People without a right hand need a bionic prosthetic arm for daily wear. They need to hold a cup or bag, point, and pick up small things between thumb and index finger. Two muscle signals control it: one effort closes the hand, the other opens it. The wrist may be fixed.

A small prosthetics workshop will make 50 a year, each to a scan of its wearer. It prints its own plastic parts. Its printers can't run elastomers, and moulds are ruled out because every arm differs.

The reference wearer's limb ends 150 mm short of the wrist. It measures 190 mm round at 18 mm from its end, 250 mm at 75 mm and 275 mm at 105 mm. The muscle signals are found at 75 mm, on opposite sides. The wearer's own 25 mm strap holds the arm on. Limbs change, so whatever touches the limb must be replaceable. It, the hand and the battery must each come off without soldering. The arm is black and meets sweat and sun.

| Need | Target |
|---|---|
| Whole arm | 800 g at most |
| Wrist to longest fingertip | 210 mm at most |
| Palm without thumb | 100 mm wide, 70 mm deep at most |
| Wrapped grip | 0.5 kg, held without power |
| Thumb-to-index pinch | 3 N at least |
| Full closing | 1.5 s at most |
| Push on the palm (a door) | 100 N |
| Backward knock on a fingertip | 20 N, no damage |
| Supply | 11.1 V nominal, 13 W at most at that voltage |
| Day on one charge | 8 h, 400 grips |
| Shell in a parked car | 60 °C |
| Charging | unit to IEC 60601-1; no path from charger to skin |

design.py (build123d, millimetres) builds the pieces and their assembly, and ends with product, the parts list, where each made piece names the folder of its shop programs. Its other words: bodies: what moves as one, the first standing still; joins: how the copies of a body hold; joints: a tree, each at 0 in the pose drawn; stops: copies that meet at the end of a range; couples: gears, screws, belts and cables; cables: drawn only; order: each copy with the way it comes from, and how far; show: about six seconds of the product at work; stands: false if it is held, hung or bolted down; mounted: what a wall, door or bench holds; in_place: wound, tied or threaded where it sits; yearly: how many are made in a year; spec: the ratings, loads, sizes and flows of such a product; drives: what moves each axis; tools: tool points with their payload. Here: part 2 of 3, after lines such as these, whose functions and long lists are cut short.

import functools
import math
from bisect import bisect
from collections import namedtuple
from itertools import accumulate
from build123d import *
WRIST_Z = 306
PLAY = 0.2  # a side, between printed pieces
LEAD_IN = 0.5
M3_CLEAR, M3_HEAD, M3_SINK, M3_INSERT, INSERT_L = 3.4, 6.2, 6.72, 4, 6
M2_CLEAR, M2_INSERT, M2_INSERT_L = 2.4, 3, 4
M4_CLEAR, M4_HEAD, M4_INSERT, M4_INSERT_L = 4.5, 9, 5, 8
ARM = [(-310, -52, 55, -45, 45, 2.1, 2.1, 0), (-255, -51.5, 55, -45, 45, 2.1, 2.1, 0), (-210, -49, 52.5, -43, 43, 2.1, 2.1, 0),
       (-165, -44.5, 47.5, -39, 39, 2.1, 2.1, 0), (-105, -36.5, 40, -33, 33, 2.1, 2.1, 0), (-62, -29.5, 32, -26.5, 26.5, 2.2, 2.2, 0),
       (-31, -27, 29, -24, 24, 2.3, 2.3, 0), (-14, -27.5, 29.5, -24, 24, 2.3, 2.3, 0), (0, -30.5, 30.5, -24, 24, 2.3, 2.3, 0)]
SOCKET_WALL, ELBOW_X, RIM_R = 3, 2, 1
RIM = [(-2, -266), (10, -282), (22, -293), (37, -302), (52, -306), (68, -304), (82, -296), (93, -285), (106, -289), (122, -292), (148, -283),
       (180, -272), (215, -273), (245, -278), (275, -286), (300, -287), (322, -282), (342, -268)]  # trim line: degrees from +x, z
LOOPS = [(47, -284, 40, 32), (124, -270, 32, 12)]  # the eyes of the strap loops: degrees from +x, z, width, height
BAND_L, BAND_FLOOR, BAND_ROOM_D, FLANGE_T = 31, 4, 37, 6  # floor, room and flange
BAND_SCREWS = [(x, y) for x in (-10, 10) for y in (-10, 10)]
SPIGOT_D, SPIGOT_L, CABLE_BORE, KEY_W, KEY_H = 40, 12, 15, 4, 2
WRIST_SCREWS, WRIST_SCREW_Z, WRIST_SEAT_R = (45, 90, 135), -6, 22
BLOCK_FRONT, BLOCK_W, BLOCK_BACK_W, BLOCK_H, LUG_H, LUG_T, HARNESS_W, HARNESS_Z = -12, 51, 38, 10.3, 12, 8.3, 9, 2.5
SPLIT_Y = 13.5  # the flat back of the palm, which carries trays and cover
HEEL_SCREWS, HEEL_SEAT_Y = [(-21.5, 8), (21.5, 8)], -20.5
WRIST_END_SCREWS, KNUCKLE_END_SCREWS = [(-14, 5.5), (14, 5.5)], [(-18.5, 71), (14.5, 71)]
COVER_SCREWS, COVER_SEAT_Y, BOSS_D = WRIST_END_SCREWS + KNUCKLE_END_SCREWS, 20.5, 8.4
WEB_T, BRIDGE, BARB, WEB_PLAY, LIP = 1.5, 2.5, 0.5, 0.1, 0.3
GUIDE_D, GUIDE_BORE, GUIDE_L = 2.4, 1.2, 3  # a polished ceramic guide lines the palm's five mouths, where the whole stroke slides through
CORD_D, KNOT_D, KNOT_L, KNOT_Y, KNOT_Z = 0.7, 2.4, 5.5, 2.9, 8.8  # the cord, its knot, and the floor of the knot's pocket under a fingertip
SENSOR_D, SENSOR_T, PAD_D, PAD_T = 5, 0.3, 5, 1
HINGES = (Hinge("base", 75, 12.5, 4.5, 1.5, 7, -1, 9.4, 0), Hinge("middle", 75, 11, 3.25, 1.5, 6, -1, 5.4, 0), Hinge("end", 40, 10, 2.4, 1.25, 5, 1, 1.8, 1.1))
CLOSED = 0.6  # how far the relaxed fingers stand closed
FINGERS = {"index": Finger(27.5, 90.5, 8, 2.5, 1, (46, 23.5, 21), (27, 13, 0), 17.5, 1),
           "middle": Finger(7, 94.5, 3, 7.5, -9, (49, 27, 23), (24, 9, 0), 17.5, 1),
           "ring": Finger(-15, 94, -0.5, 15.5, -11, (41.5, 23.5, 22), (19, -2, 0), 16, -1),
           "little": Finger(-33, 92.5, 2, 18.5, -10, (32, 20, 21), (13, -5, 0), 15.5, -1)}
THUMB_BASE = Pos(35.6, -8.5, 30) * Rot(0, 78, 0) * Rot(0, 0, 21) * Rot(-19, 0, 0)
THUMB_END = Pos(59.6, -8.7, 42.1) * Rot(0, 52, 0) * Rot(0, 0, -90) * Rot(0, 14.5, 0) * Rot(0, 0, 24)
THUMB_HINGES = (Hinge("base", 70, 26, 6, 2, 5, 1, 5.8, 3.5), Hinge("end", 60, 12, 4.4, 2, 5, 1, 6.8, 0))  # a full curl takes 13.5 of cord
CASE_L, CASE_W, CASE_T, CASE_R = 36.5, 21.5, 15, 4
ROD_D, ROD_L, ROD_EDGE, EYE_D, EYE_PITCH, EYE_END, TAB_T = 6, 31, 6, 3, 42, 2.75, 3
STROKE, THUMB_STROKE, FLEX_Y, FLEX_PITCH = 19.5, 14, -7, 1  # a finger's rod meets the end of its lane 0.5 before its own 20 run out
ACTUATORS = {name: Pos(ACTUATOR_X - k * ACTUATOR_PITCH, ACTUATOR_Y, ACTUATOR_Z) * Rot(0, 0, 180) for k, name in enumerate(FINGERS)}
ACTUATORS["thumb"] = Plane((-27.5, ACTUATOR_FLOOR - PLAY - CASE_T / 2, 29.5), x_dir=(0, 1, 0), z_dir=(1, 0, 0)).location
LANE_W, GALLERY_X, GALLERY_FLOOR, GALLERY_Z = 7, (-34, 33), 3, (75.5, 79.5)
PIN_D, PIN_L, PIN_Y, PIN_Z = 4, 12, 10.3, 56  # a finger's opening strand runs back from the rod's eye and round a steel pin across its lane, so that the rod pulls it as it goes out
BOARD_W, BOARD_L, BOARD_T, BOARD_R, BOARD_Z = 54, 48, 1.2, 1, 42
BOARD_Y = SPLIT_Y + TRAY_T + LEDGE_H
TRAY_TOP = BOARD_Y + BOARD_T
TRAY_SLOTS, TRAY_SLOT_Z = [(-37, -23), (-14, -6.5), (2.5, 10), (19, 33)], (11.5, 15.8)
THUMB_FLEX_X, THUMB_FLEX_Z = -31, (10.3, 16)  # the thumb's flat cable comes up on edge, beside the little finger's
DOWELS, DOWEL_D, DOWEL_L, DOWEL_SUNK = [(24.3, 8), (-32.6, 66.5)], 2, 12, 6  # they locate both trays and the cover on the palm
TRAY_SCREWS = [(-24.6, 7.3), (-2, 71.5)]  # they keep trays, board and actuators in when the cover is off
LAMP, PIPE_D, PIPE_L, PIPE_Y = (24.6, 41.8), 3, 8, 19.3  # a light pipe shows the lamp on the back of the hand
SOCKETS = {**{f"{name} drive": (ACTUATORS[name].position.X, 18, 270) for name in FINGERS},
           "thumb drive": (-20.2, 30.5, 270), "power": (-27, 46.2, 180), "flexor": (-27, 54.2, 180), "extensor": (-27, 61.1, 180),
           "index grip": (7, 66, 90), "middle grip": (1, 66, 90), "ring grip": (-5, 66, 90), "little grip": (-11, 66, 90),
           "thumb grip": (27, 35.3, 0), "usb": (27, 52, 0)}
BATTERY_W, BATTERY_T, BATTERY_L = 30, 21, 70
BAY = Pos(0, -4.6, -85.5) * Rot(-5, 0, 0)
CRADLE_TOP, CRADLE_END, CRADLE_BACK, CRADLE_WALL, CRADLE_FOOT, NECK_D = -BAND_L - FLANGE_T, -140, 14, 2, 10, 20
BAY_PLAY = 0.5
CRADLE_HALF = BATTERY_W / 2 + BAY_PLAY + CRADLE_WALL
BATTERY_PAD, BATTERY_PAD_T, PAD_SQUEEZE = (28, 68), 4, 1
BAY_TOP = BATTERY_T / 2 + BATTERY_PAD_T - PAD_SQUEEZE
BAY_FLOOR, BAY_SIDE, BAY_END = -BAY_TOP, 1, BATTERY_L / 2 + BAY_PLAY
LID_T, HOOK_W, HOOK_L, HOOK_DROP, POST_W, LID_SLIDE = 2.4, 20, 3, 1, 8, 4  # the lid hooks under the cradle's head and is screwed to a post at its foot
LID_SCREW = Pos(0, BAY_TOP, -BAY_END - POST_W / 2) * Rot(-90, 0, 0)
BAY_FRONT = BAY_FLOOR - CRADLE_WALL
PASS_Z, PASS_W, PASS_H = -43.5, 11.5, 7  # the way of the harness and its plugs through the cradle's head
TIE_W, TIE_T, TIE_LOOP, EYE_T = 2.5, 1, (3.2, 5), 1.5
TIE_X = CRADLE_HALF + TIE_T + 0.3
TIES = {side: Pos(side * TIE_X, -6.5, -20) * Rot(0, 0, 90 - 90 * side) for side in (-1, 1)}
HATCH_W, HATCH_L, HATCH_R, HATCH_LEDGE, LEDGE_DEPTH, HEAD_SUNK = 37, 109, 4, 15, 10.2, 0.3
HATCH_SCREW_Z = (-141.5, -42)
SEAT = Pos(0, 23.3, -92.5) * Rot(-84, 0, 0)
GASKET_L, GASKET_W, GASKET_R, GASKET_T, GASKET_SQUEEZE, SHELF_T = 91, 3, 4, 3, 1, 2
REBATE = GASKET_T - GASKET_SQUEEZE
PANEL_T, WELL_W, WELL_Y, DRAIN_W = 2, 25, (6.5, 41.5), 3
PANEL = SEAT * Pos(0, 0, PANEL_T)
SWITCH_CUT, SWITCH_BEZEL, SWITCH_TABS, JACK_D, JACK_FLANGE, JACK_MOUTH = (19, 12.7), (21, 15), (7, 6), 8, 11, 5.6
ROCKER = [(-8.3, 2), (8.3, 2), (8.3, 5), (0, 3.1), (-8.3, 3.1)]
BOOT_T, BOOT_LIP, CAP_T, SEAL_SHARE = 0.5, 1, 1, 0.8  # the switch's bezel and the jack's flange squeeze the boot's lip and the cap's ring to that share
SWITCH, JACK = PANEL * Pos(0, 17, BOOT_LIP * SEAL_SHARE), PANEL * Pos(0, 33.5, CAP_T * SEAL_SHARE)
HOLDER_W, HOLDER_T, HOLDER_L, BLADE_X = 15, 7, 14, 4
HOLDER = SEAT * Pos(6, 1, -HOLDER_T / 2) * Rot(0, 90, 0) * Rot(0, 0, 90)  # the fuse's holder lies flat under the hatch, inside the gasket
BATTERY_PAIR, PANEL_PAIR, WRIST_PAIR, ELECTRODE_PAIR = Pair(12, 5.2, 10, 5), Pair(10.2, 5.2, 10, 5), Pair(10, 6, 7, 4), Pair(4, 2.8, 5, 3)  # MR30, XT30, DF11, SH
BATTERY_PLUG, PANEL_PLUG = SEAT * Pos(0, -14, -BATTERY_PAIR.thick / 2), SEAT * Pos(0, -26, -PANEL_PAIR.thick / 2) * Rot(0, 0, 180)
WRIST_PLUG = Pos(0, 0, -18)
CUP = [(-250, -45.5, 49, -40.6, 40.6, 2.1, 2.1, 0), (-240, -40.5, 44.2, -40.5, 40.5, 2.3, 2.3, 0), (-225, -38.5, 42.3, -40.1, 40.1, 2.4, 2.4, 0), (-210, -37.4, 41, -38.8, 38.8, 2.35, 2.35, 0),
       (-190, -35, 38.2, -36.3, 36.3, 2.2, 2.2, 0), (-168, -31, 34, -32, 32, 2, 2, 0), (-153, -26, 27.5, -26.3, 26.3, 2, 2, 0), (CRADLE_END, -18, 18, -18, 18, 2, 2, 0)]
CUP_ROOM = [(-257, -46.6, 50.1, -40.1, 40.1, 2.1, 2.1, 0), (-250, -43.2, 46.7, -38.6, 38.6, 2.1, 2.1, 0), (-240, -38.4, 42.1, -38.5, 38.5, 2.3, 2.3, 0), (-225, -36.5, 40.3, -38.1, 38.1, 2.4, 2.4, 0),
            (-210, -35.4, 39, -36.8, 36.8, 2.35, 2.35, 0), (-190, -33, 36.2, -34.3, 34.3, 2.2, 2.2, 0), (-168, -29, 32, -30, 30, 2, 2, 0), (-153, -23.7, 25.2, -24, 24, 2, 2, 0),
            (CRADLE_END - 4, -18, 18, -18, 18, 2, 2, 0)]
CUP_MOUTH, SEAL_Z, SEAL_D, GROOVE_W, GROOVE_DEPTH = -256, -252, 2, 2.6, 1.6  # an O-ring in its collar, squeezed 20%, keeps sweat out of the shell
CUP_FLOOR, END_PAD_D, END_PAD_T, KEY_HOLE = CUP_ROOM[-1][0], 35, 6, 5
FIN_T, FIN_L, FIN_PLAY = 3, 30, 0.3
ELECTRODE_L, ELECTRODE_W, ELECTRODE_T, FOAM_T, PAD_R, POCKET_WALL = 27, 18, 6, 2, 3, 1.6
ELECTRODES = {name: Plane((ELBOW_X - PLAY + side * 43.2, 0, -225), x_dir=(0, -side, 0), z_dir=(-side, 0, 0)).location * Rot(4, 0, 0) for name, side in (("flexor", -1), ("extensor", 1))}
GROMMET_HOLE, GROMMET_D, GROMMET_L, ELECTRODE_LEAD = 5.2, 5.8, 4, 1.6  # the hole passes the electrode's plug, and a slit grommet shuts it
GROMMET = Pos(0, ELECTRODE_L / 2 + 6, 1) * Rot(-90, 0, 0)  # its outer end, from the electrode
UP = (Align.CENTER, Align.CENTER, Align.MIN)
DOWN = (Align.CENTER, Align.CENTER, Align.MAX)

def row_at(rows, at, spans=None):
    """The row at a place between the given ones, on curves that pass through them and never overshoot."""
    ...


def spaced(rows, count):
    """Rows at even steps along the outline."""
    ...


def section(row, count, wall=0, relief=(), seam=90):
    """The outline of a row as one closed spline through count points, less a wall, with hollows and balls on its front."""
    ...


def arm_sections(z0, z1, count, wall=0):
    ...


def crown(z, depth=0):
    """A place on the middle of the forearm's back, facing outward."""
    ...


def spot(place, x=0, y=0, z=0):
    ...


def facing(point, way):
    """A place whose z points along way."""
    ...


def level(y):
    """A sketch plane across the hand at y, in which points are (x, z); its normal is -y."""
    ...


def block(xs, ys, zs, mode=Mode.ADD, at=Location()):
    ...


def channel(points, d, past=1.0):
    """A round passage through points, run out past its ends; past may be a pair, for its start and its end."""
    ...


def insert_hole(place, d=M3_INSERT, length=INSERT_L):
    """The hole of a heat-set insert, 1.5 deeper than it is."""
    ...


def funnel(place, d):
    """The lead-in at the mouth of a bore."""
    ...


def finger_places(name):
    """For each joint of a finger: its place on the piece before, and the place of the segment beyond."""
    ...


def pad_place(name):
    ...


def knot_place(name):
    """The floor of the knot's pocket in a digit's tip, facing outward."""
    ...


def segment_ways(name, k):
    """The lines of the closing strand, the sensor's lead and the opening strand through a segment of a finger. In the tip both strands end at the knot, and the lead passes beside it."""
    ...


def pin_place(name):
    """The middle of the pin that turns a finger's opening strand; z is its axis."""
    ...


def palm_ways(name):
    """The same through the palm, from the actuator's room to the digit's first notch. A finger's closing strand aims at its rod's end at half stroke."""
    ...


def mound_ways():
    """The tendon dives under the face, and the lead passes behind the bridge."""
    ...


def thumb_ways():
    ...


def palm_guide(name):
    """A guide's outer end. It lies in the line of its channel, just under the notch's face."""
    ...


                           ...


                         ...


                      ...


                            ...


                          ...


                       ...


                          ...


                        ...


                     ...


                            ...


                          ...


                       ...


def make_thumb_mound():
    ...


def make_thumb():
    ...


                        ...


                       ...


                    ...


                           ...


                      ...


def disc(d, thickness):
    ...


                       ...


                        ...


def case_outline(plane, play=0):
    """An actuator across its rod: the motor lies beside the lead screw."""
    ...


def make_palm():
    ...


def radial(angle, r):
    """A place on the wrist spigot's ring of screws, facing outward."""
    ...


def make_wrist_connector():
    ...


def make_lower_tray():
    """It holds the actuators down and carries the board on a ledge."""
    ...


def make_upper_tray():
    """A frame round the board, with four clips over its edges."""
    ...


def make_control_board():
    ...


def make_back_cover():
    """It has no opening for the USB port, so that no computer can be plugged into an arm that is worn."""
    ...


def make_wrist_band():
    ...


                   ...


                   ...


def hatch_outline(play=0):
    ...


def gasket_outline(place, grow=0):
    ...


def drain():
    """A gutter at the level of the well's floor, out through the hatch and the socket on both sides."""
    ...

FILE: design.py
def make_socket():
    with BuildPart() as ledges:  # the hatch is screwed to one at each end, and its gasket lies on a shelf between them
        for z in HATCH_SCREW_Z:
            block((-HATCH_W / 2 - 3, HATCH_W / 2 + 3), (crown(z).position.Y - LEDGE_DEPTH, 50), (z - HATCH_LEDGE / 2, z + HATCH_LEDGE / 2))
        block((-40, 40), (-GASKET_L / 2 - 1.2, GASKET_L / 2 + 1.2), (-REBATE - SHELF_T, 20), at=SEAT)
    with BuildPart() as room:
        loft(socket_room())
    with BuildPart() as opening:
        extrude(hatch_outline(PLAY), amount=20)
        add(room.part, mode=Mode.SUBTRACT)
    with BuildPart() as socket:
        loft(socket_skin())
        add(room.part - ledges.part, mode=Mode.SUBTRACT)

        # The rim is trimmed to its line, and two eyes leave the strap loops
        rails = [Edge.make_spline([(ELBOW_X + a * math.cos(math.radians(turn)), b * math.sin(math.radians(turn)), z) for turn, z in RIM],
                                  periodic=True, parameters=[turn for turn, _ in RIM] + [RIM[0][0] + 360]) for a, b in ((40, 34), (66, 56))]
        extrude(Face.make_surface_from_curves(*rails), amount=60, dir=(0, 0, -1), mode=Mode.SUBTRACT)
        for turn, z, width, height in LOOPS:
            with BuildSketch(Plane(Pos(ELBOW_X, 0, z) * Rot(0, 0, turn) * Plane.YZ.location)):
                Ellipse(width / 2, height / 2, rotation=180)
            extrude(amount=70, mode=Mode.SUBTRACT)
        fillet([edge for edge in socket.edges() if edge.length > 2 * SOCKET_WALL and edge.bounding_box().max.Z < CUP_MOUTH], RIM_R)  # they lie against the skin

        # The flange at the wrist
        with Locations((0, 0, -BAND_L)):
            Hole(NECK_D / 2 + PLAY, FLANGE_T + 1)
            with Locations(BAND_SCREWS):
                Hole(M3_CLEAR / 2, FLANGE_T + 1)
        funnel(facing((0, 0, CRADLE_TOP), (0, 0, -1)), NECK_D + 2 * PLAY)

        add(opening.part, mode=Mode.SUBTRACT)
        block((-HATCH_W / 2 - PLAY, HATCH_W / 2 + PLAY), (-GASKET_L / 2 - PLAY, GASKET_L / 2 + PLAY), (-REBATE, 20), Mode.SUBTRACT, SEAT)
        extrude(gasket_outline(SEAT, -GASKET_W), amount=-REBATE - SHELF_T - 1, mode=Mode.SUBTRACT)
        drain()
        for z in HATCH_SCREW_Z:
            insert_hole(crown(z, SOCKET_WALL + HEAD_SUNK))
    return socket.part


def hook_outline(play=0):
    low, high, reach = BAY_TOP - HOOK_DROP - play, BAY_TOP + LID_T, HOOK_L + play
    with BuildSketch(Plane.YZ) as outline:
        Polygon((low, BAY_END), (high, BAY_END), (high - reach, BAY_END + reach), (low, BAY_END + reach), align=None)
    return outline.sketch


def make_battery_lid():
    """It covers the whole pack and bears on the cradle alone, so that neither the hatch nor a terminal can press on the cells."""
    with BuildPart() as lid:
        block((-BATTERY_W / 2, BATTERY_W / 2), (BAY_TOP, BAY_TOP + LID_T), (-BAY_END - POST_W, BAY_END - LIP))
        fillet(lid.edges().filter_by(Axis.Y), PAD_R)
        block((-HOOK_W / 2, HOOK_W / 2), (BAY_TOP, BAY_TOP + LID_T), (0, BAY_END))
        extrude(hook_outline(), amount=HOOK_W / 2, both=True)
        with Locations(LID_SCREW):
            Hole(M3_CLEAR / 2)
    return lid.part


def make_battery_cradle():
    """A channel that joins the cup to the wrist. Its origin is the battery's middle, and it opens toward the hatch."""
    cut, arm, inner, end = Mode.SUBTRACT, BAY.inverse(), BATTERY_W / 2 + BAY_PLAY, BAY_END
    with BuildPart() as cradle:
        block((-CRADLE_HALF, CRADLE_HALF), (-40, CRADLE_BACK), (CRADLE_END, CRADLE_TOP), at=arm)
        split(bisect_by=level(BAY_FRONT), keep=Keep.BOTTOM)
        chamfer(cradle.edges().sort_by(SortBy.LENGTH)[-4:], CRADLE_WALL)
        with Locations(arm * Pos(0, 0, CRADLE_TOP)):
            Cylinder(NECK_D / 2, FLANGE_T + BAND_FLOOR, align=UP)
        chamfer(cradle.edges().sort_by(Axis.Z)[-1], LEAD_IN)
        block((-inner, inner), (BAY_FLOOR, 40), (-end, end), cut)
        block((-30, 30), (BAY_SIDE, 40), (-end, end), cut)
        block((-30, 30), (BAY.position.Y, 40), (CRADLE_END + CRADLE_FOOT, BAY.position.Z), cut, arm)  # room for the battery's lead, which lifts it out

        # The lid's post, the room that the lid slides in from, and the pocket of its hook
        block((-POST_W / 2, POST_W / 2), (BAY_FLOOR, BAY_TOP), (-end - POST_W - LID_SLIDE, -end))
        block((-30, 30), (BAY_TOP, 40), (-end - POST_W - LID_SLIDE - LEAD_IN, 0), cut)
        extrude(hook_outline(PLAY), amount=HOOK_W / 2 + PLAY, both=True, mode=cut)
        insert_hole(LID_SCREW)

        # The leads are tied to an eye on each side, and go in through the head
        for tie in TIES.values():
            block((CRADLE_HALF - TIE_X - 1, EYE_T), (-TIE_LOOP[1] / 2, TIE_LOOP[1] / 2), (-TIE_W / 2 - 2.5, TIE_W / 2 + 2.5), at=tie)
            block((CRADLE_HALF - TIE_X, 0), (-TIE_LOOP[1], TIE_LOOP[1]), (-TIE_W / 2 - PLAY, TIE_W / 2 + PLAY), cut, tie)
        block((-30, 30), (-PASS_W / 2, PASS_W / 2), (PASS_Z - PASS_H / 2, PASS_Z + PASS_H / 2), cut, arm)
        with Locations(arm * Pos(0, 0, PASS_Z)):
            Cylinder(CABLE_BORE / 2, 30, align=UP, mode=cut)
        for x, y in BAND_SCREWS:
            insert_hole(arm * Pos(x, y, CRADLE_TOP))
        insert_hole(arm * facing((0, 0, CRADLE_END), (0, 0, -1)), M4_INSERT, M4_INSERT_L)
    return cradle.part


def make_limb_cup():
    pocket = (ELECTRODE_W + 2 * PLAY, ELECTRODE_L + 2 * PLAY)
    with BuildPart() as fins:  # they pass the limb's side load from the cup's closed end to the socket's wall
        with BuildSketch(Plane.XY.offset(CRADLE_END)):
            for turn in (45, 135):
                Rectangle(120, FIN_T, rotation=turn)
        extrude(amount=-FIN_L)
        loft(arm_sections(CRADLE_END - FIN_L - 1, CRADLE_END + 1, 4, SOCKET_WALL + FIN_PLAY), mode=Mode.INTERSECT)
    with BuildPart() as cup:
        loft([section(row, 20) for row in spaced(CUP, 22)])
        add(fins.part)
        collar = [(CUP_MOUTH, FIN_PLAY), (SEAL_Z - GROOVE_W / 2 - LIP, FIN_PLAY), (SEAL_Z - GROOVE_W / 2, GROOVE_DEPTH), (SEAL_Z + GROOVE_W / 2, GROOVE_DEPTH),
                  (SEAL_Z + GROOVE_W / 2 + LIP, FIN_PLAY), (SEAL_Z + 3.5, FIN_PLAY), (SEAL_Z + 11, 9)]
        loft([section(row_at(ARM, z), 24, SOCKET_WALL + inset, seam=60) for z, inset in collar], ruled=True)
        for place in ELECTRODES.values():
            with BuildSketch(Plane(place * Pos(0, 0, -FOAM_T - POCKET_WALL))):
                with Locations((0, GROMMET.position.Y)):
                    RectangleRounded(pocket[0] + 2 * POCKET_WALL, GROMMET.position.Y + pocket[1] / 2 + POCKET_WALL, PAD_R + POCKET_WALL, align=(Align.CENTER, Align.MAX))
            extrude(amount=14)
        loft([section(row, 20) for row in spaced(CUP_ROOM, 22)], mode=Mode.SUBTRACT)
        for place in ELECTRODES.values():
            with BuildSketch(Plane(place * Pos(0, 0, -FOAM_T))):
                RectangleRounded(*pocket, PAD_R)
            extrude(amount=20, mode=Mode.SUBTRACT)
            channel([spot(place * GROMMET, z=-7), spot(place * GROMMET, z=GROMMET_L)], GROMMET_HOLE)
        with Locations(facing((0, 0, CUP_FLOOR), (0, 0, -1))):
            CounterSinkHole(M4_CLEAR / 2, M4_HEAD / 2, counter_sink_angle=90)
    return cup.part


def make_switch_panel():
    """The hatch is cut from the socket's wall, and filled in down to a flat over the gasket."""
    with BuildPart() as room:
        loft(socket_room())
        block((-40, 40), (-GASKET_L / 2, GASKET_L / 2), (0, 20), Mode.SUBTRACT, SEAT)
    with BuildPart() as panel:
        loft(socket_skin())
        extrude(hatch_outline(), amount=20, mode=Mode.INTERSECT)
        add(room.part, mode=Mode.SUBTRACT)
        with BuildSketch(Plane(PANEL * Pos(0, sum(WELL_Y) / 2))):
            RectangleRounded(WELL_W, WELL_Y[1] - WELL_Y[0], 3)
        extrude(amount=12, mode=Mode.SUBTRACT)
        drain()
        with Locations(SWITCH):
            Box(SWITCH_CUT[0] + PLAY, SWITCH_CUT[1] + PLAY, 2 * PANEL_T, align=DOWN, mode=Mode.SUBTRACT)
        with Locations(JACK):
            Hole(JACK_D / 2 + PLAY / 2)
        with Locations(*[crown(z, HEAD_SUNK) for z in HATCH_SCREW_Z]):
            CounterSinkHole(M3_CLEAR / 2, M3_SINK / 2, SOCKET_WALL + 1, counter_sink_angle=90)
    return panel.part


def make_hatch_gasket():
    """A frame of soft closed-cell EPDM sponge, which the hatch squeezes by a third with 18 N."""
    with BuildPart() as gasket:
        extrude(gasket_outline(Location()), amount=GASKET_T)
        extrude(gasket_outline(Location(), -GASKET_W), amount=GASKET_T, mode=Mode.SUBTRACT)
    return gasket.part


def foam_pad(width, length, thickness):
    with BuildPart() as pad:
        with BuildSketch():
            RectangleRounded(width, length, PAD_R)
        extrude(amount=thickness)
    return pad.part


def make_battery_pad(): return foam_pad(*BATTERY_PAD, BATTERY_PAD_T)
def make_electrode_pad(): return foam_pad(ELECTRODE_W, ELECTRODE_L, FOAM_T)
def make_end_pad(): return tube(END_PAD_D, KEY_HOLE, END_PAD_T, UP)  # a key reaches the cup's screw through its hole


# ---------------------------------------------------------------- bought pieces

def make_actuator():
    """The case of a PQ12; the origin lies on the rod's axis, in the rear face."""
    with BuildPart() as case:
        extrude(case_outline(Plane.XY), amount=CASE_L)
        chamfer(case.faces().filter_by(Axis.Z).edges(), LEAD_IN)
        with BuildSketch(Plane.YZ):
            SlotCenterToCenter(2 * EYE_END, 2 * EYE_END, rotation=90)
            with Locations((0, -EYE_END)):
                Circle(EYE_D / 2, mode=Mode.SUBTRACT)
        extrude(amount=TAB_T / 2, both=True)
        with Locations((0, 0, EYE_PITCH - ROD_L - LEAD_IN)):
            Cylinder(ROD_D / 2 + 0.05, ROD_L, align=UP, mode=Mode.SUBTRACT)
    return case.part


def make_actuator_rod():
    """The origin is its eye."""
    with BuildPart() as rod:
        with Locations((0, 0, EYE_END)):
            Cylinder(ROD_D / 2, ROD_L, align=DOWN)
        chamfer(rod.edges().sort_by(Axis.Z)[-1], LEAD_IN)
        for side in (-1, 1):
            block((side * TAB_T / 2, side * ROD_D), (-ROD_D, ROD_D), (-EYE_END, EYE_END), Mode.SUBTRACT)
        with Locations(Rot(0, 90, 0)):
            Hole(EYE_D / 2)
    return rod.part


def tube(d, bore, length, align):
    with BuildPart() as piece:
        Cylinder(d / 2, length, align=align)
        Hole(bore / 2)
    return piece.part


def make_insert(): return tube(M3_INSERT, 3, INSERT_L, DOWN)
def make_small_insert(): return tube(M2_INSERT, 2, M2_INSERT_L, DOWN)

def make_cup_insert(): return tube(M4_INSERT, 4, M4_INSERT_L, DOWN)
def make_light_pipe(): return disc(PIPE_D, PIPE_L)
def make_grommet(): return tube(GROMMET_D, ELECTRODE_LEAD, GROMMET_L, DOWN)


def make_tendon_hitch():
    """A barrel knot in the tendon, too thick for its channels."""
    with BuildPart() as hitch:
        Cylinder(KNOT_D / 2, KNOT_L, align=UP)
        fillet(hitch.edges().filter_by(GeomType.CIRCLE), CORD_D / 2)
    return hitch.part


def make_tendon_guide():
    with BuildPart() as guide:
        add(tube(GUIDE_D, GUIDE_BORE, GUIDE_L, DOWN))
        fillet(guide.edges().filter_by(GeomType.CIRCLE).group_by(SortBy.RADIUS)[0], 0.5)
    return guide.part


def steel_pin(d, length):
    with BuildPart() as piece:
        Cylinder(d / 2, length, align=UP)
        chamfer(piece.edges().filter_by(GeomType.CIRCLE), d / 10)
    return piece.part


def make_dowel(): return steel_pin(DOWEL_D, DOWEL_L)
def make_return_pin(): return steel_pin(PIN_D, PIN_L)


def make_cup_seal():
    """An O-ring, stretched round the cup's groove."""
    path = section(row_at(ARM, SEAL_Z), 24, SOCKET_WALL + GROOVE_DEPTH - SEAL_D / 2).outer_wire()
    with BuildPart() as seal:
        with BuildSketch(Plane(path @ 0, z_dir=path % 0)):
            Circle(SEAL_D / 2)
        sweep(path=path)
    return seal.part


def screw(d, length, head, key, top=0):
    """head: its outline from the shank outward, as (r, z); key: across the flats of its socket, which opens at z = top."""
    with BuildPart() as piece:
        with BuildSketch(Plane.XZ):
            Polygon((0, -length), (d / 2 - 0.35, -length), (d / 2, 0.35 - length), *head, (0, top), align=None)
        revolve(axis=Axis.Z)
        with BuildSketch(Plane.XY.offset(top)):
            RegularPolygon(key / 2, 6, major_radius=False)
        extrude(amount=-0.4 * d, mode=Mode.SUBTRACT)
    return piece.part


def button_screw(length): return screw(3, length, [(1.5, 0), (2.85, 0), (2.85, 0.3), (2.3, 1.1), (1.3, 1.65)], 2, 1.65)
def cap_screw(length): return screw(3, length, [(1.5, 0), (2.75, 0), (2.75, 2.7), (2.5, 3)], 2.5, 3)
def make_long_screw(): return cap_screw(16)
def make_heel_screw(): return cap_screw(14)
def small_screw(length): return screw(2, length, [(1, 0), (1.9, 0), (1.9, 1.8), (1.75, 2)], 1.5, 2)
def make_tray_screw(): return small_screw(8)
def make_cover_screw(): return button_screw(12)
def make_wrist_screw(): return button_screw(8)
def make_lid_screw(): return button_screw(8)
def make_cup_screw(): return screw(4, 12, [(2, -2.48), (4.48, 0)], 2.5)
def make_panel_screw(): return screw(3, 8, [(1.5, -1.86), (M3_SINK / 2, 0)], 2)


def make_battery():
    with BuildPart() as pack:
        Box(BATTERY_W, BATTERY_T, BATTERY_L)
        fillet(pack.edges(), 2)
    return pack.part


def make_cable_tie():
    with BuildPart() as tie:
        with BuildSketch():
            with Locations((TIE_LOOP[0] / 2, 0)):
                RectangleRounded(TIE_LOOP[0] + 2 * TIE_T, TIE_LOOP[1] + 2 * TIE_T, TIE_T)
                Rectangle(*TIE_LOOP, mode=Mode.SUBTRACT)
        extrude(amount=TIE_W / 2, both=True)
        block((TIE_LOOP[0], TIE_LOOP[0] + 4), (-2, 2), (-2.2, 2.2))  # its head
    return tie.part


def plug_outline(pair, wall=0):
    """Two cut corners key a plug."""
    with BuildSketch(Plane.YZ) as outline:
        Rectangle(pair.width - 2 * wall, pair.thick - 2 * wall)
        chamfer(outline.vertices().group_by(Axis.X)[-1], pair.thick / 5)
    return outline.sketch


def plug_half(pair):
    with BuildPart() as half:
        extrude(plug_outline(pair), amount=pair.length)
        extrude(plug_outline(pair, 0.6), amount=-pair.nose)
    return half.part


def socket_half(pair):
    with BuildPart() as half:
        extrude(plug_outline(pair), amount=-pair.length)
        extrude(plug_outline(pair, 0.6), amount=-pair.nose, mode=Mode.SUBTRACT)
    return half.part


def make_battery_plug(): return plug_half(BATTERY_PAIR)
def make_battery_socket(): return socket_half(BATTERY_PAIR)
def make_panel_plug(): return plug_half(PANEL_PAIR)
def make_panel_socket(): return socket_half(PANEL_PAIR)
def make_wrist_plug(): return plug_half(WRIST_PAIR)
def make_wrist_socket(): return socket_half(WRIST_PAIR)
def make_electrode_plug(): return plug_half(ELECTRODE_PAIR)
def make_electrode_socket(): return socket_half(ELECTRODE_PAIR)


def make_electrode():
    """A potted amplifier with three steel bars, which stand 1 proud into the cup."""
    with BuildPart() as electrode:
        with BuildSketch():
            RectangleRounded(ELECTRODE_W, ELECTRODE_L, PAD_R)
        extrude(amount=ELECTRODE_T - 1)
        with BuildSketch(Plane.XY.offset(ELECTRODE_T - 1)):
            with GridLocations(0, 8, 1, 3):
                SlotOverall(13, 4)
        extrude(amount=1)
    return electrode.part


def make_power_switch():
    wall = PANEL_T + BOOT_LIP * SEAL_SHARE
    with BuildPart() as switch:
        Box(*SWITCH_BEZEL, 2, align=UP)
        Box(*SWITCH_CUT, 11, align=DOWN)
        with BuildSketch(Plane.XZ):
            Polygon(*ROCKER, align=None)
        extrude(amount=5, both=True)
        with Locations((0, 0, -11)), GridLocations(*SWITCH_TABS, 3, 2):
            Box(0.8, 2.8, 4, align=DOWN)
        block((-10, 10), (-3, 3), (-wall - 2, -wall))  # its catches
    return switch.part


def make_switch_boot():
    """It is drawn over the rocker and the bezel, and its lip lies under the bezel."""
    (wide, long), (end, top) = SWITCH_BEZEL, ROCKER[2]
    with BuildPart() as boot:
        with Locations((0, 0, -BOOT_LIP)):
            Box(wide + 2 * BOOT_T, long + 2 * BOOT_T, BOOT_LIP + top + BOOT_T, align=UP)
            chamfer(boot.edges().group_by(Axis.Z)[-1], 2)
            Box(*SWITCH_CUT, BOOT_LIP, align=UP, mode=Mode.SUBTRACT)
        Box(wide, long, 2, align=UP, mode=Mode.SUBTRACT)
        Box(2 * (end + PLAY), 11, top, align=UP, mode=Mode.SUBTRACT)
    return boot.part


def make_charge_jack():
    """A potted socket whose contacts lie sunk in a keyed insert."""
    with BuildPart() as jack:
        Cylinder(JACK_FLANGE / 2, 2, align=UP)
        Cylinder(JACK_D / 2, 8, align=DOWN)
        Cylinder(3.25, 13, align=DOWN)
        with Locations((0, 0, 2)):
            Cylinder(JACK_MOUTH / 2, 4, align=DOWN, mode=Mode.SUBTRACT)
            with PolarLocations(1.7, 3, angular_range=270):
                Cylinder(0.5, 9, align=DOWN, mode=Mode.SUBTRACT)
    return jack.part


def make_jack_cap():
    """A stopper on a strap. The strap's ring is the seal under the jack's flange."""
    r = JACK_FLANGE / 2
    with BuildPart() as cap:
        with BuildSketch(Plane.XY.offset(-CAP_T), Plane.XY.offset(2)):
            Circle(r)
            Rectangle(r + 1, 3, align=(Align.MIN, Align.CENTER))
        extrude(amount=CAP_T)
        revolve(cap.faces().group_by(Axis.X)[-1].sort_by(Axis.Z)[-1], Axis((r + 1, 0, 1), (0, 1, 0)), 180)
        block((-r - 3, 0), (-2, 2), (2, 2 + CAP_T))  # its tab
        Cylinder(JACK_D / 2, CAP_T, align=DOWN, mode=Mode.SUBTRACT)
        with Locations((0, 0, 2)):
            Cylinder(JACK_MOUTH / 2 + PLAY, 3, align=DOWN)
    return cap.part


def make_jack_nut():
    with BuildPart() as nut:
        with BuildSketch():
            RegularPolygon(6.5, 6, major_radius=False)
            Circle(JACK_D / 2, mode=Mode.SUBTRACT)
        extrude(amount=4)
    return nut.part


def make_fuse_holder():
    """It is moulded round its two leads, and has no bare terminal."""
    with BuildPart() as holder:
        Box(HOLDER_W, HOLDER_T, HOLDER_L, align=DOWN)
        fillet(holder.edges().filter_by(Axis.Z), 1)
        block((-5.6, 5.6), (-2, 2), (-5, 0), Mode.SUBTRACT)
        with Locations((-BLADE_X, 0, -5), (BLADE_X, 0, -5)):
            Box(2.8, 0.72, 7.5, align=DOWN, mode=Mode.SUBTRACT)  # spring contacts, which the blades spread
    return holder.part


def make_fuse():
    with BuildPart() as fuse:
        Box(10.9, 3.8, 8.8, align=UP)
        with Locations((-BLADE_X, 0), (BLADE_X, 0)):
            Box(2.8, 0.8, 7.5, align=DOWN)
    return fuse.part


# ---------------------------------------------------------------- the arm as it stands

WRIST = Pos(0, 0, WRIST_Z)
FRONT, BACK = (0, -1, 0), (0, 1, 0)
BOARD = Plane((0, BOARD_Y, BOARD_Z), x_dir=(1, 0, 0), z_dir=BACK).location
DIGITS = list(ACTUATORS)
JOINTS = {**{name: finger_places(name) for name in FINGERS}, "thumb": [(THUMB_BASE, THUMB_BASE), (THUMB_END, THUMB_END)]}
LINKS = {**{name: [f"{name.title()} {part}" for part in ("proximal", "medial", "tip")] for name in FINGERS}, "thumb": ["Thumb mound", "Thumb"]}
OUT = {**{name: STROKE * (1 - CLOSED) for name in FINGERS}, "thumb": THUMB_STROKE}  # how far each rod stands out
RODS = {name: ACTUATORS[name] * Pos(0, 0, EYE_PITCH - EYE_END + OUT[name]) for name in DIGITS}
PADS = {name: JOINTS[name][-1][1] * pad_place(name) for name in DIGITS}
KNOTS = {name: JOINTS[name][-1][1] * knot_place(name) for name in DIGITS}
ELECTRODE_PLUGS = {name: place * Pos(0, 36, 1.5) * Rot(3, 0, 0) * Rot(0, 0, -90) for name, place in ELECTRODES.items()}
INSERTS = {"palm": [facing((x, SPLIT_Y, z), BACK) for x, z in KNUCKLE_END_SCREWS],
           "connector": [*(facing((x, BLOCK_FRONT, z), FRONT) for x, z in HEEL_SCREWS), *(facing((x, SPLIT_Y, z), BACK) for x, z in WRIST_END_SCREWS),
                         *(radial(angle, SPIGOT_D / 2 - PLAY) for angle in WRIST_SCREWS)],
           "cradle": [*(Pos(x, y, CRADLE_TOP) for x, y in BAND_SCREWS), BAY * LID_SCREW],
           "socket": [crown(z, SOCKET_WALL + HEAD_SUNK) for z in HATCH_SCREW_Z]}

if __name__ == "__main__":
    knuckle_web, tip_web, actuator, rod, tie = make_knuckle_web(), make_tip_web(), make_actuator(), make_actuator_rod(), make_cable_tie()
    sensor, pad, electrode, electrode_pad, insert = make_grip_sensor(), make_finger_pad(), make_electrode(), make_electrode_pad(), make_insert()
    long_screw, cover_screw, wrist_screw, panel_screw = make_long_screw(), make_cover_screw(), make_wrist_screw(), make_panel_screw()
    medial_web, guide, small_insert, tray_screw = make_medial_web(), make_tendon_guide(), make_small_insert(), make_tray_screw()
    heel_screw, dowel, grommet, electrode_plug, electrode_socket = make_heel_screw(), make_dowel(), make_grommet(), make_electrode_plug(), make_electrode_socket()
    hitch, return_pin, battery_pad = make_tendon_hitch(), make_return_pin(), make_battery_pad()
    assembly = Compound(children=[
        WRIST * make_socket(),  # Socket-1
        WRIST * make_wrist_band(),  # Wrist band-1
        WRIST * make_wrist_connector(),  # Wrist connector-1
        WRIST * make_palm(),  # Palm-1
        WRIST * make_back_cover(),  # Back cover-1
        WRIST * facing((LAMP[0], PIPE_Y, LAMP[1]), BACK) * make_light_pipe(),  # Light pipe-1
        WRIST * JOINTS["index"][0][1] * make_index_proximal(),  # Index proximal-1
        WRIST * JOINTS["index"][1][1] * make_index_medial(),  # Index medial-1
        WRIST * JOINTS["index"][2][1] * make_index_tip(),  # Index tip-1
        WRIST * JOINTS["middle"][0][1] * make_middle_proximal(),  # Middle proximal-1
        WRIST * JOINTS["middle"][1][1] * make_middle_medial(),  # Middle medial-1
        WRIST * JOINTS["middle"][2][1] * make_middle_tip(),  # Middle tip-1
        WRIST * JOINTS["ring"][0][1] * make_ring_proximal(),  # Ring proximal-1
        WRIST * JOINTS["ring"][1][1] * make_ring_medial(),  # Ring medial-1
        WRIST * JOINTS["ring"][2][1] * make_ring_tip(),  # Ring tip-1
        WRIST * JOINTS["little"][0][1] * make_little_proximal(),  # Little proximal-1
        WRIST * JOINTS["little"][1][1] * make_little_medial(),  # Little medial-1
        WRIST * JOINTS["little"][2][1] * make_little_tip(),  # Little tip-1
        WRIST * THUMB_BASE * make_thumb_mound(),  # Thumb mound-1
        WRIST * THUMB_END * make_thumb(),  # Thumb-1
        *[WRIST * JOINTS[name][0][0] * knuckle_web for name in FINGERS],  # Knuckle web
        *[WRIST * JOINTS[name][1][0] * medial_web for name in FINGERS],  # Medial web
        *[WRIST * JOINTS[name][2][0] * tip_web for name in FINGERS],  # Tip web
        WRIST * THUMB_BASE * make_thumb_root_web(),  # Thumb root web-1
        WRIST * THUMB_END * make_thumb_web(),  # Thumb web-1
        *[WRIST * palm_guide(name) * guide for name in DIGITS],  # Tendon guide
        *[WRIST * place * hitch for place in KNOTS.values()],  # Tendon hitch
        *[WRIST * pin_place(name) * Pos(0, 0, -PIN_L / 2) * return_pin for name in FINGERS],  # Return pin
        *[WRIST * PADS[name] * sensor for name in DIGITS],  # Grip sensor
        *[WRIST * PADS[name] * Pos(0, 0, SENSOR_T) * pad for name in DIGITS],  # Finger pad
        *[WRIST * ACTUATORS[name] * actuator for name in DIGITS],  # Actuator
        *[WRIST * RODS[name] * rod for name in DIGITS],  # Actuator rod
        WRIST * make_lower_tray(),  # Lower tray-1
        WRIST * BOARD * make_control_board(),  # Control board-1
        WRIST * make_upper_tray(),  # Upper tray-1
        *[WRIST * facing((x, SPLIT_Y - DOWEL_SUNK, z), BACK) * dowel for x, z in DOWELS],  # Dowel
        *[WRIST * facing((x, TRAY_TOP, z), BACK) * tray_screw for x, z in TRAY_SCREWS],  # Tray screw
        WRIST * BAY * make_battery_cradle(),  # Battery cradle-1
        WRIST * BAY * make_battery(),  # Battery-1
        *[WRIST * BAY * Pos(0, side * BAY_TOP) * Rot(side * 90, 0, 0) * battery_pad for side in (-1, 1)],  # Battery pad
        WRIST * BAY * make_battery_lid(),  # Battery lid-1
        WRIST * BAY * LID_SCREW * Pos(0, 0, LID_T) * make_lid_screw(),  # Lid screw-1
        WRIST * BATTERY_PLUG * make_battery_plug(),  # Battery plug-1
        WRIST * BATTERY_PLUG * make_battery_socket(),  # Battery socket-1
        WRIST * PANEL_PLUG * make_panel_plug(),  # Panel plug-1
        WRIST * PANEL_PLUG * make_panel_socket(),  # Panel socket-1
        WRIST * WRIST_PLUG * make_wrist_plug(),  # Wrist plug-1
        WRIST * WRIST_PLUG * make_wrist_socket(),  # Wrist socket-1
        *[WRIST * place * electrode_plug for place in ELECTRODE_PLUGS.values()],  # Electrode plug
        *[WRIST * place * electrode_socket for place in ELECTRODE_PLUGS.values()],  # Electrode socket
        *[WRIST * BAY * place * tie for place in TIES.values()],  # Cable tie
        WRIST * make_limb_cup(),  # Limb cup-1
        WRIST * make_cup_seal(),  # Cup seal-1
        *[WRIST * place * GROMMET * grommet for place in ELECTRODES.values()],  # Grommet
        WRIST * facing((0, 0, CUP_FLOOR), (0, 0, -1)) * make_end_pad(),  # End pad-1
        *[WRIST * place * electrode for place in ELECTRODES.values()],  # Electrode
        *[WRIST * place * Pos(0, 0, -FOAM_T) * electrode_pad for place in ELECTRODES.values()],  # Electrode pad
        WRIST * make_switch_panel(),  # Switch panel-1
        WRIST * SEAT * Pos(0, 0, -REBATE) * make_hatch_gasket(),  # Hatch gasket-1
        WRIST * SWITCH * make_power_switch(),  # Power switch-1
        WRIST * SWITCH * make_switch_boot(),  # Switch boot-1
        WRIST * JACK * make_charge_jack(),  # Charge jack-1
        WRIST * JACK * make_jack_cap(),  # Jack cap-1
        WRIST * JACK * Pos(0, 0, -CAP_T * SEAL_SHARE - PANEL_T - 4) * make_jack_nut(),  # Jack nut-1
        WRIST * HOLDER * make_fuse_holder(),  # Fuse holder-1
        WRIST * HOLDER * Pos(0, 0, -5) * make_fuse(),  # Fuse-1
        *[WRIST * place * insert for places in INSERTS.values() for place in places],  # Insert
        *[WRIST * facing((x, SPLIT_Y, z), BACK) * small_insert for x, z in TRAY_SCREWS],  # Small insert
        WRIST * facing((0, 0, CRADLE_END), (0, 0, -1)) * make_cup_insert(),  # Cup insert-1
        *[WRIST * facing((x, HEEL_SEAT_Y, z), FRONT) * heel_screw for x, z in HEEL_SCREWS],  # Heel screw
        *[WRIST * facing((x, COVER_SEAT_Y, z), BACK) * cover_screw for x, z in COVER_SCREWS],  # Cover screw
        *[WRIST * radial(angle, WRIST_SEAT_R) * wrist_screw for angle in WRIST_SCREWS],  # Wrist screw
        *[WRIST * Pos(x, y, BAND_FLOOR - BAND_L) * long_screw for x, y in BAND_SCREWS],  # Band screw
        *[WRIST * crown(z, HEAD_SUNK) * panel_screw for z in HATCH_SCREW_Z],  # Panel screw
        WRIST * facing((0, 0, CUP_FLOOR), (0, 0, -1)) * make_cup_screw(),  # Cup screw-1
    ])


# ---------------------------------------------------------------- how it moves, is wired and goes together

def xyz(v):
    return [round(c, 4) for c in Vector(v)]


def world(point):
    return xyz(Vector(point) + WRIST.position)


def copies(piece, count, first=1):
    return [f"{piece}-{k}" for k in range(first, first + count)]


def inserts(host):
    before = list(INSERTS)[:list(INSERTS).index(host)]
    return copies("Insert", len(INSERTS[host]), 1 + sum(len(INSERTS[name]) for name in before))


def of(piece, name):
    """A digit's copy of a piece that all five have."""
    return f"{piece}-{DIGITS.index(name) + 1}"


def webs(name):
    return ["Thumb root web-1", "Thumb web-1"] if name == "thumb" else [of(piece, name) for piece in ("Knuckle web", "Medial web", "Tip web")]


def chain(name):
    """Each joint of a digit: its hinge, its web, the piece before, the piece beyond, and their places."""
    links = ["Palm", *LINKS[name]]
    return list(zip(THUMB_HINGES if name == "thumb" else HINGES, webs(name), links, links[1:], JOINTS[name]))


def body(link):
    return "frame" if link == "Palm" else link.lower()


def stroke(name):
    return THUMB_STROKE if name == "thumb" else STROKE


def bodies():
    moving = {}
    for name in DIGITS:
        moving[f"{name} rod"] = [of("Actuator rod", name)]
        for k, link in enumerate(LINKS[name]):
            tip = [of(piece, name) for piece in ("Grip sensor", "Finger pad", "Tendon hitch")]
            moving[body(link)] = [f"{link}-1", *(webs(name)[k + 1:k + 2] or tip)]
    return {"frame": ["Socket-1"], **moving}


def joints(name):
    """The rod draws in along the slide that bears the digit's name, and the tendon closes the webs. As a finger's rod goes out, the tendon's other strand opens them."""
    pulled = (OUT[name] - stroke(name), OUT[name])
    slide = {"name": name, "type": "slide", "on": "frame", "moves": f"{name} rod", "at": world(RODS[name].position), "axis": xyz(-RODS[name].z_axis.direction), "range": list(pulled)}
    return [slide, *({"name": f"{name} {hinge.name}", "type": "hinge", "on": body(before), "moves": body(beyond), "at": world(place.position), "axis": xyz(place.x_axis.direction),
                      "range": [hinge.reach * mm / stroke(name) for mm in pulled], "flexes": strip} for hinge, strip, before, beyond, (place, _) in chain(name))]


def pose(seconds, **closed):
    return {"move": {name: round(OUT[name] - stroke(name) * (1 - share), 2) for name, share in closed.items()}, "seconds": seconds}


def cable(d, finish, *runs):
    """runs: (body, points) in the open, or (body, points, True) in a channel, whose line it keeps."""
    flat = [(run[0], Vector(point), k, len(run) > 2) for k, run in enumerate(runs) for point in run[1]]
    through = []
    for i, (on, point, k, held) in enumerate(flat):
        legs = [(b[1] - a[1]).normalized() for a, b in zip(flat[max(i - 1, 0):i + 1], flat[max(i - 1, 0) + 1:i + 2]) if not held or a[2] == b[2]]
        through.append([on, world(point), xyz(sum(legs, Vector()).normalized())])
    return {"d": d, "finish": finish, "through": through}


def channels(name, which):
    """The runs of a digit's closing strand (0), sensor lead (1) or opening strand (2), from the palm to the tip."""
    ways = [mound_ways(), thumb_ways()] if name == "thumb" else [segment_ways(name, k) for k in range(3)]
    runs = [("frame", palm_ways(name)[which], True)]
    for link, (_, place), way in zip(LINKS[name], JOINTS[name], ways):
        for k, (a, b) in enumerate(zip(way[which], way[which][1:])):
            start = a + (b - a).normalized() * (1.5 if k else 0)
            runs.append((body(link), [spot(place, *start), spot(place, *b)], True))
    return runs


def plug(socket, height=1.5):
    """The last two points of a lead: before its socket, and in the mouth."""
    x, z, way = SOCKETS[socket]
    return [(x + out * math.cos(math.radians(way)), TRAY_TOP + height, z + out * math.sin(math.radians(way))) for out in (1, 0)]


def tendon(name):
    return cable(CORD_D, "white braided cord", (f"{name} rod", [spot(RODS[name], 0, 0, EYE_END)]), *channels(name, 0))


def opening_strand(name):
    """A finger's second strand, black because it shows at the joints: from the rod's eye round the pin, and along the finger's back to the knot."""
    turn = [spot(pin_place(name) * Rot(0, 0, -degrees), 0, (PIN_D + CORD_D) / 2 + PLAY / 2) for degrees in (130, 90, 45, 0)]
    return cable(CORD_D, "black braided cord", (f"{name} rod", [spot(RODS[name], 0, -ROD_D / 2)]), ("frame", [*turn, turn[-1] + (0, 0, 2)]), *channels(name, 2))


def flat_cable(name):
    """The five lines of an actuator's flat cable. Each point of its way has the step from one line to the next. A finger's runs straight to its socket; the thumb's turns by two diagonal folds."""
    start, slot_z, over = spot(ACTUATORS[name], 0, FLEX_Y), sum(TRAY_SLOT_Z) / 2, TRAY_TOP + 2.5
    wide, deep, tall = Vector(FLEX_PITCH, 0, 0), Vector(0, FLEX_PITCH, 0), Vector(0, 0, FLEX_PITCH)
    fold = lambda at, way_in, way_out, step: [(Vector(at) - way_in / 2, step), (Vector(at) + way_out / 2, step)]
    if name == "thumb":
        x, z, (mouth_x, mouth_z, _) = THUMB_FLEX_X, sum(THUMB_FLEX_Z) / 2, SOCKETS["thumb drive"]
        way = [(start, deep), (start - wide * 2, deep), ((x, start.Y, start.Z - 1.5), deep), *fold((x, start.Y, z), -tall, deep, deep - tall),
               ((x, over - 2, z), -tall), ((x + 2, over, z), -tall), *fold((mouth_x, over, z), wide, tall, -wide - tall),
               ((mouth_x, over, mouth_z - 5), -wide), *((point, -wide) for point in plug("thumb drive", 0.7))]
    else:
        way = [(point, wide) for point in (start, start - tall / 2, (start.X, start.Y + 2, slot_z), (start.X, TRAY_TOP - 1.3, slot_z), (start.X, TRAY_TOP + 0.7, slot_z + 2), plug(f"{name} drive", 0.7)[1])]
    legs = list(zip(way[::2], way[1::2]))
    return [cable(0.3, "#b8741a plastic", *(("frame", [Vector(point) + step * line for point, step in leg], True) for leg in legs)) for line in range(-2, 3)]


def grip_lead(name):
    start, rise, end = palm_ways(name)[1][0], GALLERY_Z[0] + 1, SOCKETS[f"{name} grip"][0]
    side = math.copysign(1, start.X - end)
    if name == "thumb":
        way = [(30.3, 18.7, 32), (29.8, 19.9, 25), (29.4, 19.9, 17), (28.4, 15, 13.5), (28, -4, 13.5), (26.5, -10.6, 17.5), (26, -10.8, 28)]
    else:
        y = 19.2 if name in ("index", "little") else 17.6
        way = [(end + side * 1.2, 18.7, 73.5), (end + side * 4.5, y, rise), (start.X - side * 3, y - 1.4, rise), (start.X, SPLIT_Y, rise), (start.X, start.Y + 3, rise)]
    return cable(0.8, "black plastic", ("frame", [*plug(f"{name} grip")[::-1], *way]), *channels(name, 1))


def pin(place, pair, end, across=0, up=0):
    """The first two points of a lead that leaves an in-line plug (end 1) or its socket (end -1)."""
    return [spot(place, end * (pair.length + out), across, up) for out in (0, 1.5)]


def harness(side, place, lane):
    """Through a tie, at a place across it, up the cradle's side and through its neck to the wrist's socket; the four leads lie in lanes 0 to 3."""
    tie, y = BAY * Pos(TIES[side].position) * Pos(side * (EYE_T + 0.85), place), 2 * lane - 3
    return [spot(tie, z=-4), spot(tie, z=4), spot(tie, -side, z=38), (side * 20.3, y - 1, PASS_Z - 6), (side * 16, y, PASS_Z - 0.5), (side * 6, y, PASS_Z),
            (0, y, -37), (-2, y, -28), (-7.5, y, -24.5), (-13, y, -21.5), *pin(WRIST_PLUG, WRIST_PAIR, -1, y, 1)[::-1]]


def hand_lead(socket, lane, d, finish):
    """From the wrist's plug, in a bow that lets the hand be drawn off, through the connector's bore and along the cover's side to a socket."""
    y, z, edge = 2 * lane - 3, SOCKETS[socket][1] + (socket == "power") * (0.75 if lane == 1 else -0.75), -33 if socket == "power" else -34.5
    high = TRAY_TOP + (3.4 if lane < 2 else 4)
    way = [(13.5, y, -16.2), (9.5, y, -13.7), (3.5, y, -12.3), (y, -1, -5), (y, 3, 4.5), (y, 14, 6), (y - 3, 21, 12 + y / 2), (-18, 22, 19 + y / 2), (-28, 21.8, 27 + y / 2),
           (edge + 1, high, 37), (edge, TRAY_TOP + 2, z - 5), (SOCKETS[socket][0] - 1, TRAY_TOP + 1.5, z), (SOCKETS[socket][0], TRAY_TOP + 1.5, z)]
    return cable(d, finish, ("frame", pin(WRIST_PLUG, WRIST_PAIR, 1, y, -1) + way))


def electrode_leads(name):
    """The electrode's own lead, the harness with a loop that lets the cup be drawn out to its plug, and the hand's."""
    place, (side, lane), plug_at = ELECTRODES[name] * GROMMET, (1, 3) if name == "extensor" else (-1, 0), ELECTRODE_PLUGS[name]
    own = [spot(place, z=ELECTRODE_L / 2 - GROMMET.position.Y), spot(place), *pin(plug_at, ELECTRODE_PAIR, 1)[::-1]]
    loop = [(ELBOW_X + side * x, y, z) for x, y, z in ((36, 7, -160), (33, 8, -128), (33, 2, -120), (34, -4, -128), (36, -4, -158), (35.5, -10, -165), (32, -15, -156), (24, -15, -125))]
    return [cable(ELECTRODE_LEAD, "grey plastic", ("frame", own)), hand_lead(name, lane, ELECTRODE_LEAD, "grey plastic"),
            cable(ELECTRODE_LEAD, "grey plastic", ("frame", pin(plug_at, ELECTRODE_PAIR, -1) + loop + harness(side, -1.6, lane)))]


def power_leads():
    """The panel is wired on the bench, and each tab is sleeved. The leads of battery and harness are long enough to be plugged into it outside the hatch."""
    on, bay = (functools.partial(spot, place) for place in (SEAT, BAY))
    tab = lambda column, pole: spot(SWITCH, column * SWITCH_TABS[0], -pole * SWITCH_TABS[1] / 2, -15)
    jack = lambda pole: [spot(JACK, -out, -1.7 * pole, -13 - down) for out, down in ((3, 2.5), (0, 0))]
    fuse = lambda side: [spot(HOLDER, side * BLADE_X, 0, -HOLDER_L - out) for out in (0, 1.5)]
    cell = lambda end, pole: pin(BATTERY_PLUG, BATTERY_PAIR, end, 3.5 * pole)
    feed = lambda end, pole: pin(PANEL_PLUG, PANEL_PAIR, end, -2.5 * pole)
    pack = lambda pole: [*(bay(x, y + 0.8 * pole, z) for x, y, z in ((8, 7, -BATTERY_L / 2), (11, 7, -40), (19, 7, -39.5), (24, 9, -28), (23, 14, -3))),
                         *(spot(BATTERY_PLUG, x, y + 2 * pole, z) for x, y, z in ((18, 4, -4), (14, 1, -2.2))), *cell(1, pole)[::-1]]
    loop = lambda pole: [*feed(1, pole), on(-14, -22 + 2 * pole, -4.6 + 0.7 * pole), on(-17.5, -13, -6.6 + 0.7 * pole),
                         *(bay(x, y + 0.8 * pole, z) for x, y, z in ((-23, 13, -5), (-25, 7.5, -20), (-25, 2.5, -33), (-22, -4.5, -33)))]
    red = [pack(1), [*cell(-1, 1), on(-13.8, -6.5, -3), *fuse(-1)[::-1]],
           [*fuse(1), on(-12, 6, -7), on(-8, 8, -11), on(-2, 10, -12.6), tab(0, 1)],
           [tab(1, 1), on(8, 7, -11.8), on(11.5, -8, -8), on(12.5, -17, -6.8), on(13.5, -21.5, -4.3), *feed(-1, 1)[::-1]],
           [tab(-1, 1), on(-11.5, 18, -12), on(-10, 28, -12.5), *jack(1)], loop(1) + harness(-1, 0, 1)]
    black = [pack(-1), [*cell(-1, -1), on(-13.2, -15, -6.5), on(-8, -6, -9), on(2.5, 7, -12), on(3.5, 16, -12.5), tab(0, -1)],
             [tab(1, -1), on(11.5, 15, -11.6), on(13, -8, -8.6), on(14.2, -18, -7.2), on(14.5, -25.5, -4), *feed(-1, -1)[::-1]],
             [tab(-1, -1), on(-7.5, 26, -13.8), on(-7, 33, -14.2), *jack(-1)], loop(-1) + harness(-1, 1.4, 2)]
    return [*(cable(1.2, f"{colour} plastic", ("frame", points)) for colour, leads in (("red", red), ("black", black)) for points in leads),
            hand_lead("power", 1, 1.2, "red plastic"), hand_lead("power", 2, 1.2, "black plastic")]


def put(pieces, way, travel=30):
    return {"put": [pieces] if isinstance(pieces, str) else pieces, "from": xyz(way.z_axis.direction if isinstance(way, Location) else way), "travel": travel}


def group(name, first, *steps):
    return {"group": name, "steps": [{"put": [first]}, *steps]}


def set_inserts(host):
    return [put(copy, place, 10) for copy, place in zip(inserts(host), INSERTS[host])]


def build_digit(name):
    tip = LINKS[name][-1]
    steps = [group(body(tip), f"{tip}-1", put(of("Grip sensor", name), PADS[name], 8), put(of("Finger pad", name), PADS[name], 8))]
    for _, strip, _, beyond, (before, after) in chain(name):
        steps += [put(strip, before, 14), put(f"@{body(tip)}" if beyond == tip else f"{beyond}-1", after, 14)]
    return [*steps, {"put": [of("Tendon hitch", name)], "in_place": "tied"}]


def halves(name, k=1):
    return [f"{name} socket-{k}", f"{name} plug-{k}"]


def connector(name, bought, colour, grams):
    return {f"{name} {half}": {"bought": bought, "finish": f"{colour} plastic", "grams": grams} for half in ("plug", "socket")}


def printed(piece, material):
    return {piece: {"folder": piece.lower().replace(" ", "_"), "material": material, "finish": "#0d0c0f plastic"}}


def soft(piece, material):
    return {piece: {"folder": piece.lower().replace(" ", "_"), "material": material, "finish": f"black {material.split()[0]}"}}


ABOVE, BELOW, INWARD = (0, 0, 1), (0, 0, -1), -SEAT.z_axis.direction

TRAY_INSERTS = copies("Small insert", 2)
PQ12 = "linear actuator Firgelli PQ12-63-12-P, 12 V 0.2 A, 20 mm, with potentiometer"

product = {
    "name": "Myoelectric arm",
    "yearly": 50,
    "pieces": {
        # Every print is PETG, which bears 70 C for good: the arm is black, lies in the sun, and is under steady load at body heat.
        **{k: v for piece in ("Socket", "Wrist band", "Wrist connector", "Back cover", "Lower tray", "Upper tray", "Battery cradle", "Battery lid", "Limb cup", "Switch panel")
           for k, v in printed(piece, "PETG").items()},
        **{k: v for piece in ("Palm", *(link for name in DIGITS for link in LINKS[name])) for k, v in printed(piece, "PETG").items()},
        **{k: v for piece in ("Knuckle web", "Medial web", "Tip web", "Thumb root web", "Thumb web", "Finger pad") for k, v in soft(piece, "rubber").items()},
        **{k: v for piece in ("Battery pad", "Hatch gasket", "Electrode pad", "End pad") for k, v in soft(piece, "foam").items()},  # those in the cup are closed-cell, so that they wipe clean
        "Control board": {"folder": "control_board", "material": "FR4", "finish": "green plastic"},  # lacquered against sweat on all but its contacts
        "Actuator": {"bought": PQ12, "finish": "dark grey plastic", "grams": 13.5},
        "Actuator rod": {"bought": PQ12, "finish": "aluminium", "grams": 1.5},
        "Grip sensor": {"bought": "round force-sensing film 5 x 0.3, on a two-core tinsel lead", "finish": "grey plastic", "grams": 0.03},
        "Electrode": {"bought": "myoelectric sensor 27 x 18 x 6, 5 V 1 mA, with a three-core shielded lead", "finish": "light grey plastic", "grams": 4.5},
        "Battery": {"bought": "lithium polymer battery pack 3S 11.1 V 1000 mAh, cells rated for 60 C when fully charged, two leads, with protection, balancer and a thermistor cut-out on its own board", "finish": "blue plastic", "grams": 80},
        **connector("Battery", "MR30 connector pair, 15 A", "yellow", 1),  # its middle way is empty; it doesn't fit the harness
        **connector("Panel", "XT30 connector pair, 15 A", "yellow", 0.8),
        **connector("Wrist", "DF11 eight-pole in-line connector pair, 2 A", "black", 0.5),
        **connector("Electrode", "SH three-pole in-line connector pair, 1 A", "white", 0.1),
        "Tendon guide": {"bought": "polished alumina thread guide 2.4 x 1.2 x 3", "finish": "black ceramic", "grams": 0.04},
        "Tendon hitch": {"bought": "braided Vectran cord 0.7, 900 N: the tendon's own knot", "finish": "white braided cord", "grams": 0.02},
        "Light pipe": {"bought": "light pipe 3 x 8", "material": "acrylic", "finish": "clear", "grams": 0.07},
        "Cup seal": {"bought": "silicone O-ring 88 x 2", "material": "silicone", "finish": "black rubber", "grams": 1},
        "Grommet": {"bought": "slit silicone grommet for a 1.6 lead in a 5.2 hole", "material": "silicone", "finish": "black rubber", "grams": 0.1},
        "Cable tie": {"bought": "cable tie 2.5 x 100", "material": "PA6", "finish": "white plastic", "grams": 0.1},
        "Power switch": {"bought": "two-pole changeover rocker switch, 30 V 6 A", "finish": "black plastic", "grams": 4},
        "Switch boot": {"bought": "silicone sealing boot for a 21 x 15 rocker", "material": "silicone", "finish": "black rubber", "grams": 0.7},
        "Charge jack": {"bought": "keyed snap-in M8 panel socket, IEC 61076-2-104, IP67, 30 V 3 A", "finish": "black plastic", "grams": 3,
                        "threads": [{"male": True, "d": JACK_D, "pitch": 1, "from": [0, 0, 0], "to": [0, 0, -8]}]},
        "Jack cap": {"bought": "tethered silicone cap with sealing ring, for an M8 panel socket", "material": "silicone", "finish": "black rubber", "grams": 0.3},
        "Jack nut": {"bought": "ISO4035 M8x1"},
        "Fuse holder": {"bought": "in-line holder for a mini blade fuse, with moulded-in leads, 32 V 10 A", "finish": "black plastic", "grams": 2.5},
        "Fuse": {"bought": "mini blade fuse 2 A 32 V", "finish": "grey plastic", "grams": 0.6},
        "Insert": {"bought": "INSERT M3x6"},
        "Small insert": {"bought": "INSERT M2x4"},
        "Dowel": {"bought": "ISO2338 2x12"},
        "Return pin": {"bought": "ISO2338 4x12"},
        "Cup insert": {"bought": "INSERT M4x8"},
        # All screws have a locking patch, and are tightened to 0.2 N m (the cup's to 0.4, the M2 to 0.1), which the printed seats bear.
        "Tray screw": {"bought": "ISO4762 M2x8"},
        "Heel screw": {"bought": "ISO4762 M3x14"},
        "Band screw": {"bought": "ISO4762 M3x16"},
        "Cover screw": {"bought": "ISO7380 M3x12"},
        "Wrist screw": {"bought": "ISO7380 M3x8"},
        "Lid screw": {"bought": "ISO7380 M3x8"},
        "Panel screw": {"bought": "ISO10642 M3x8"},
        "Cup screw": {"bought": "ISO10642 M4x12"},
    },
    "bodies": bodies(),
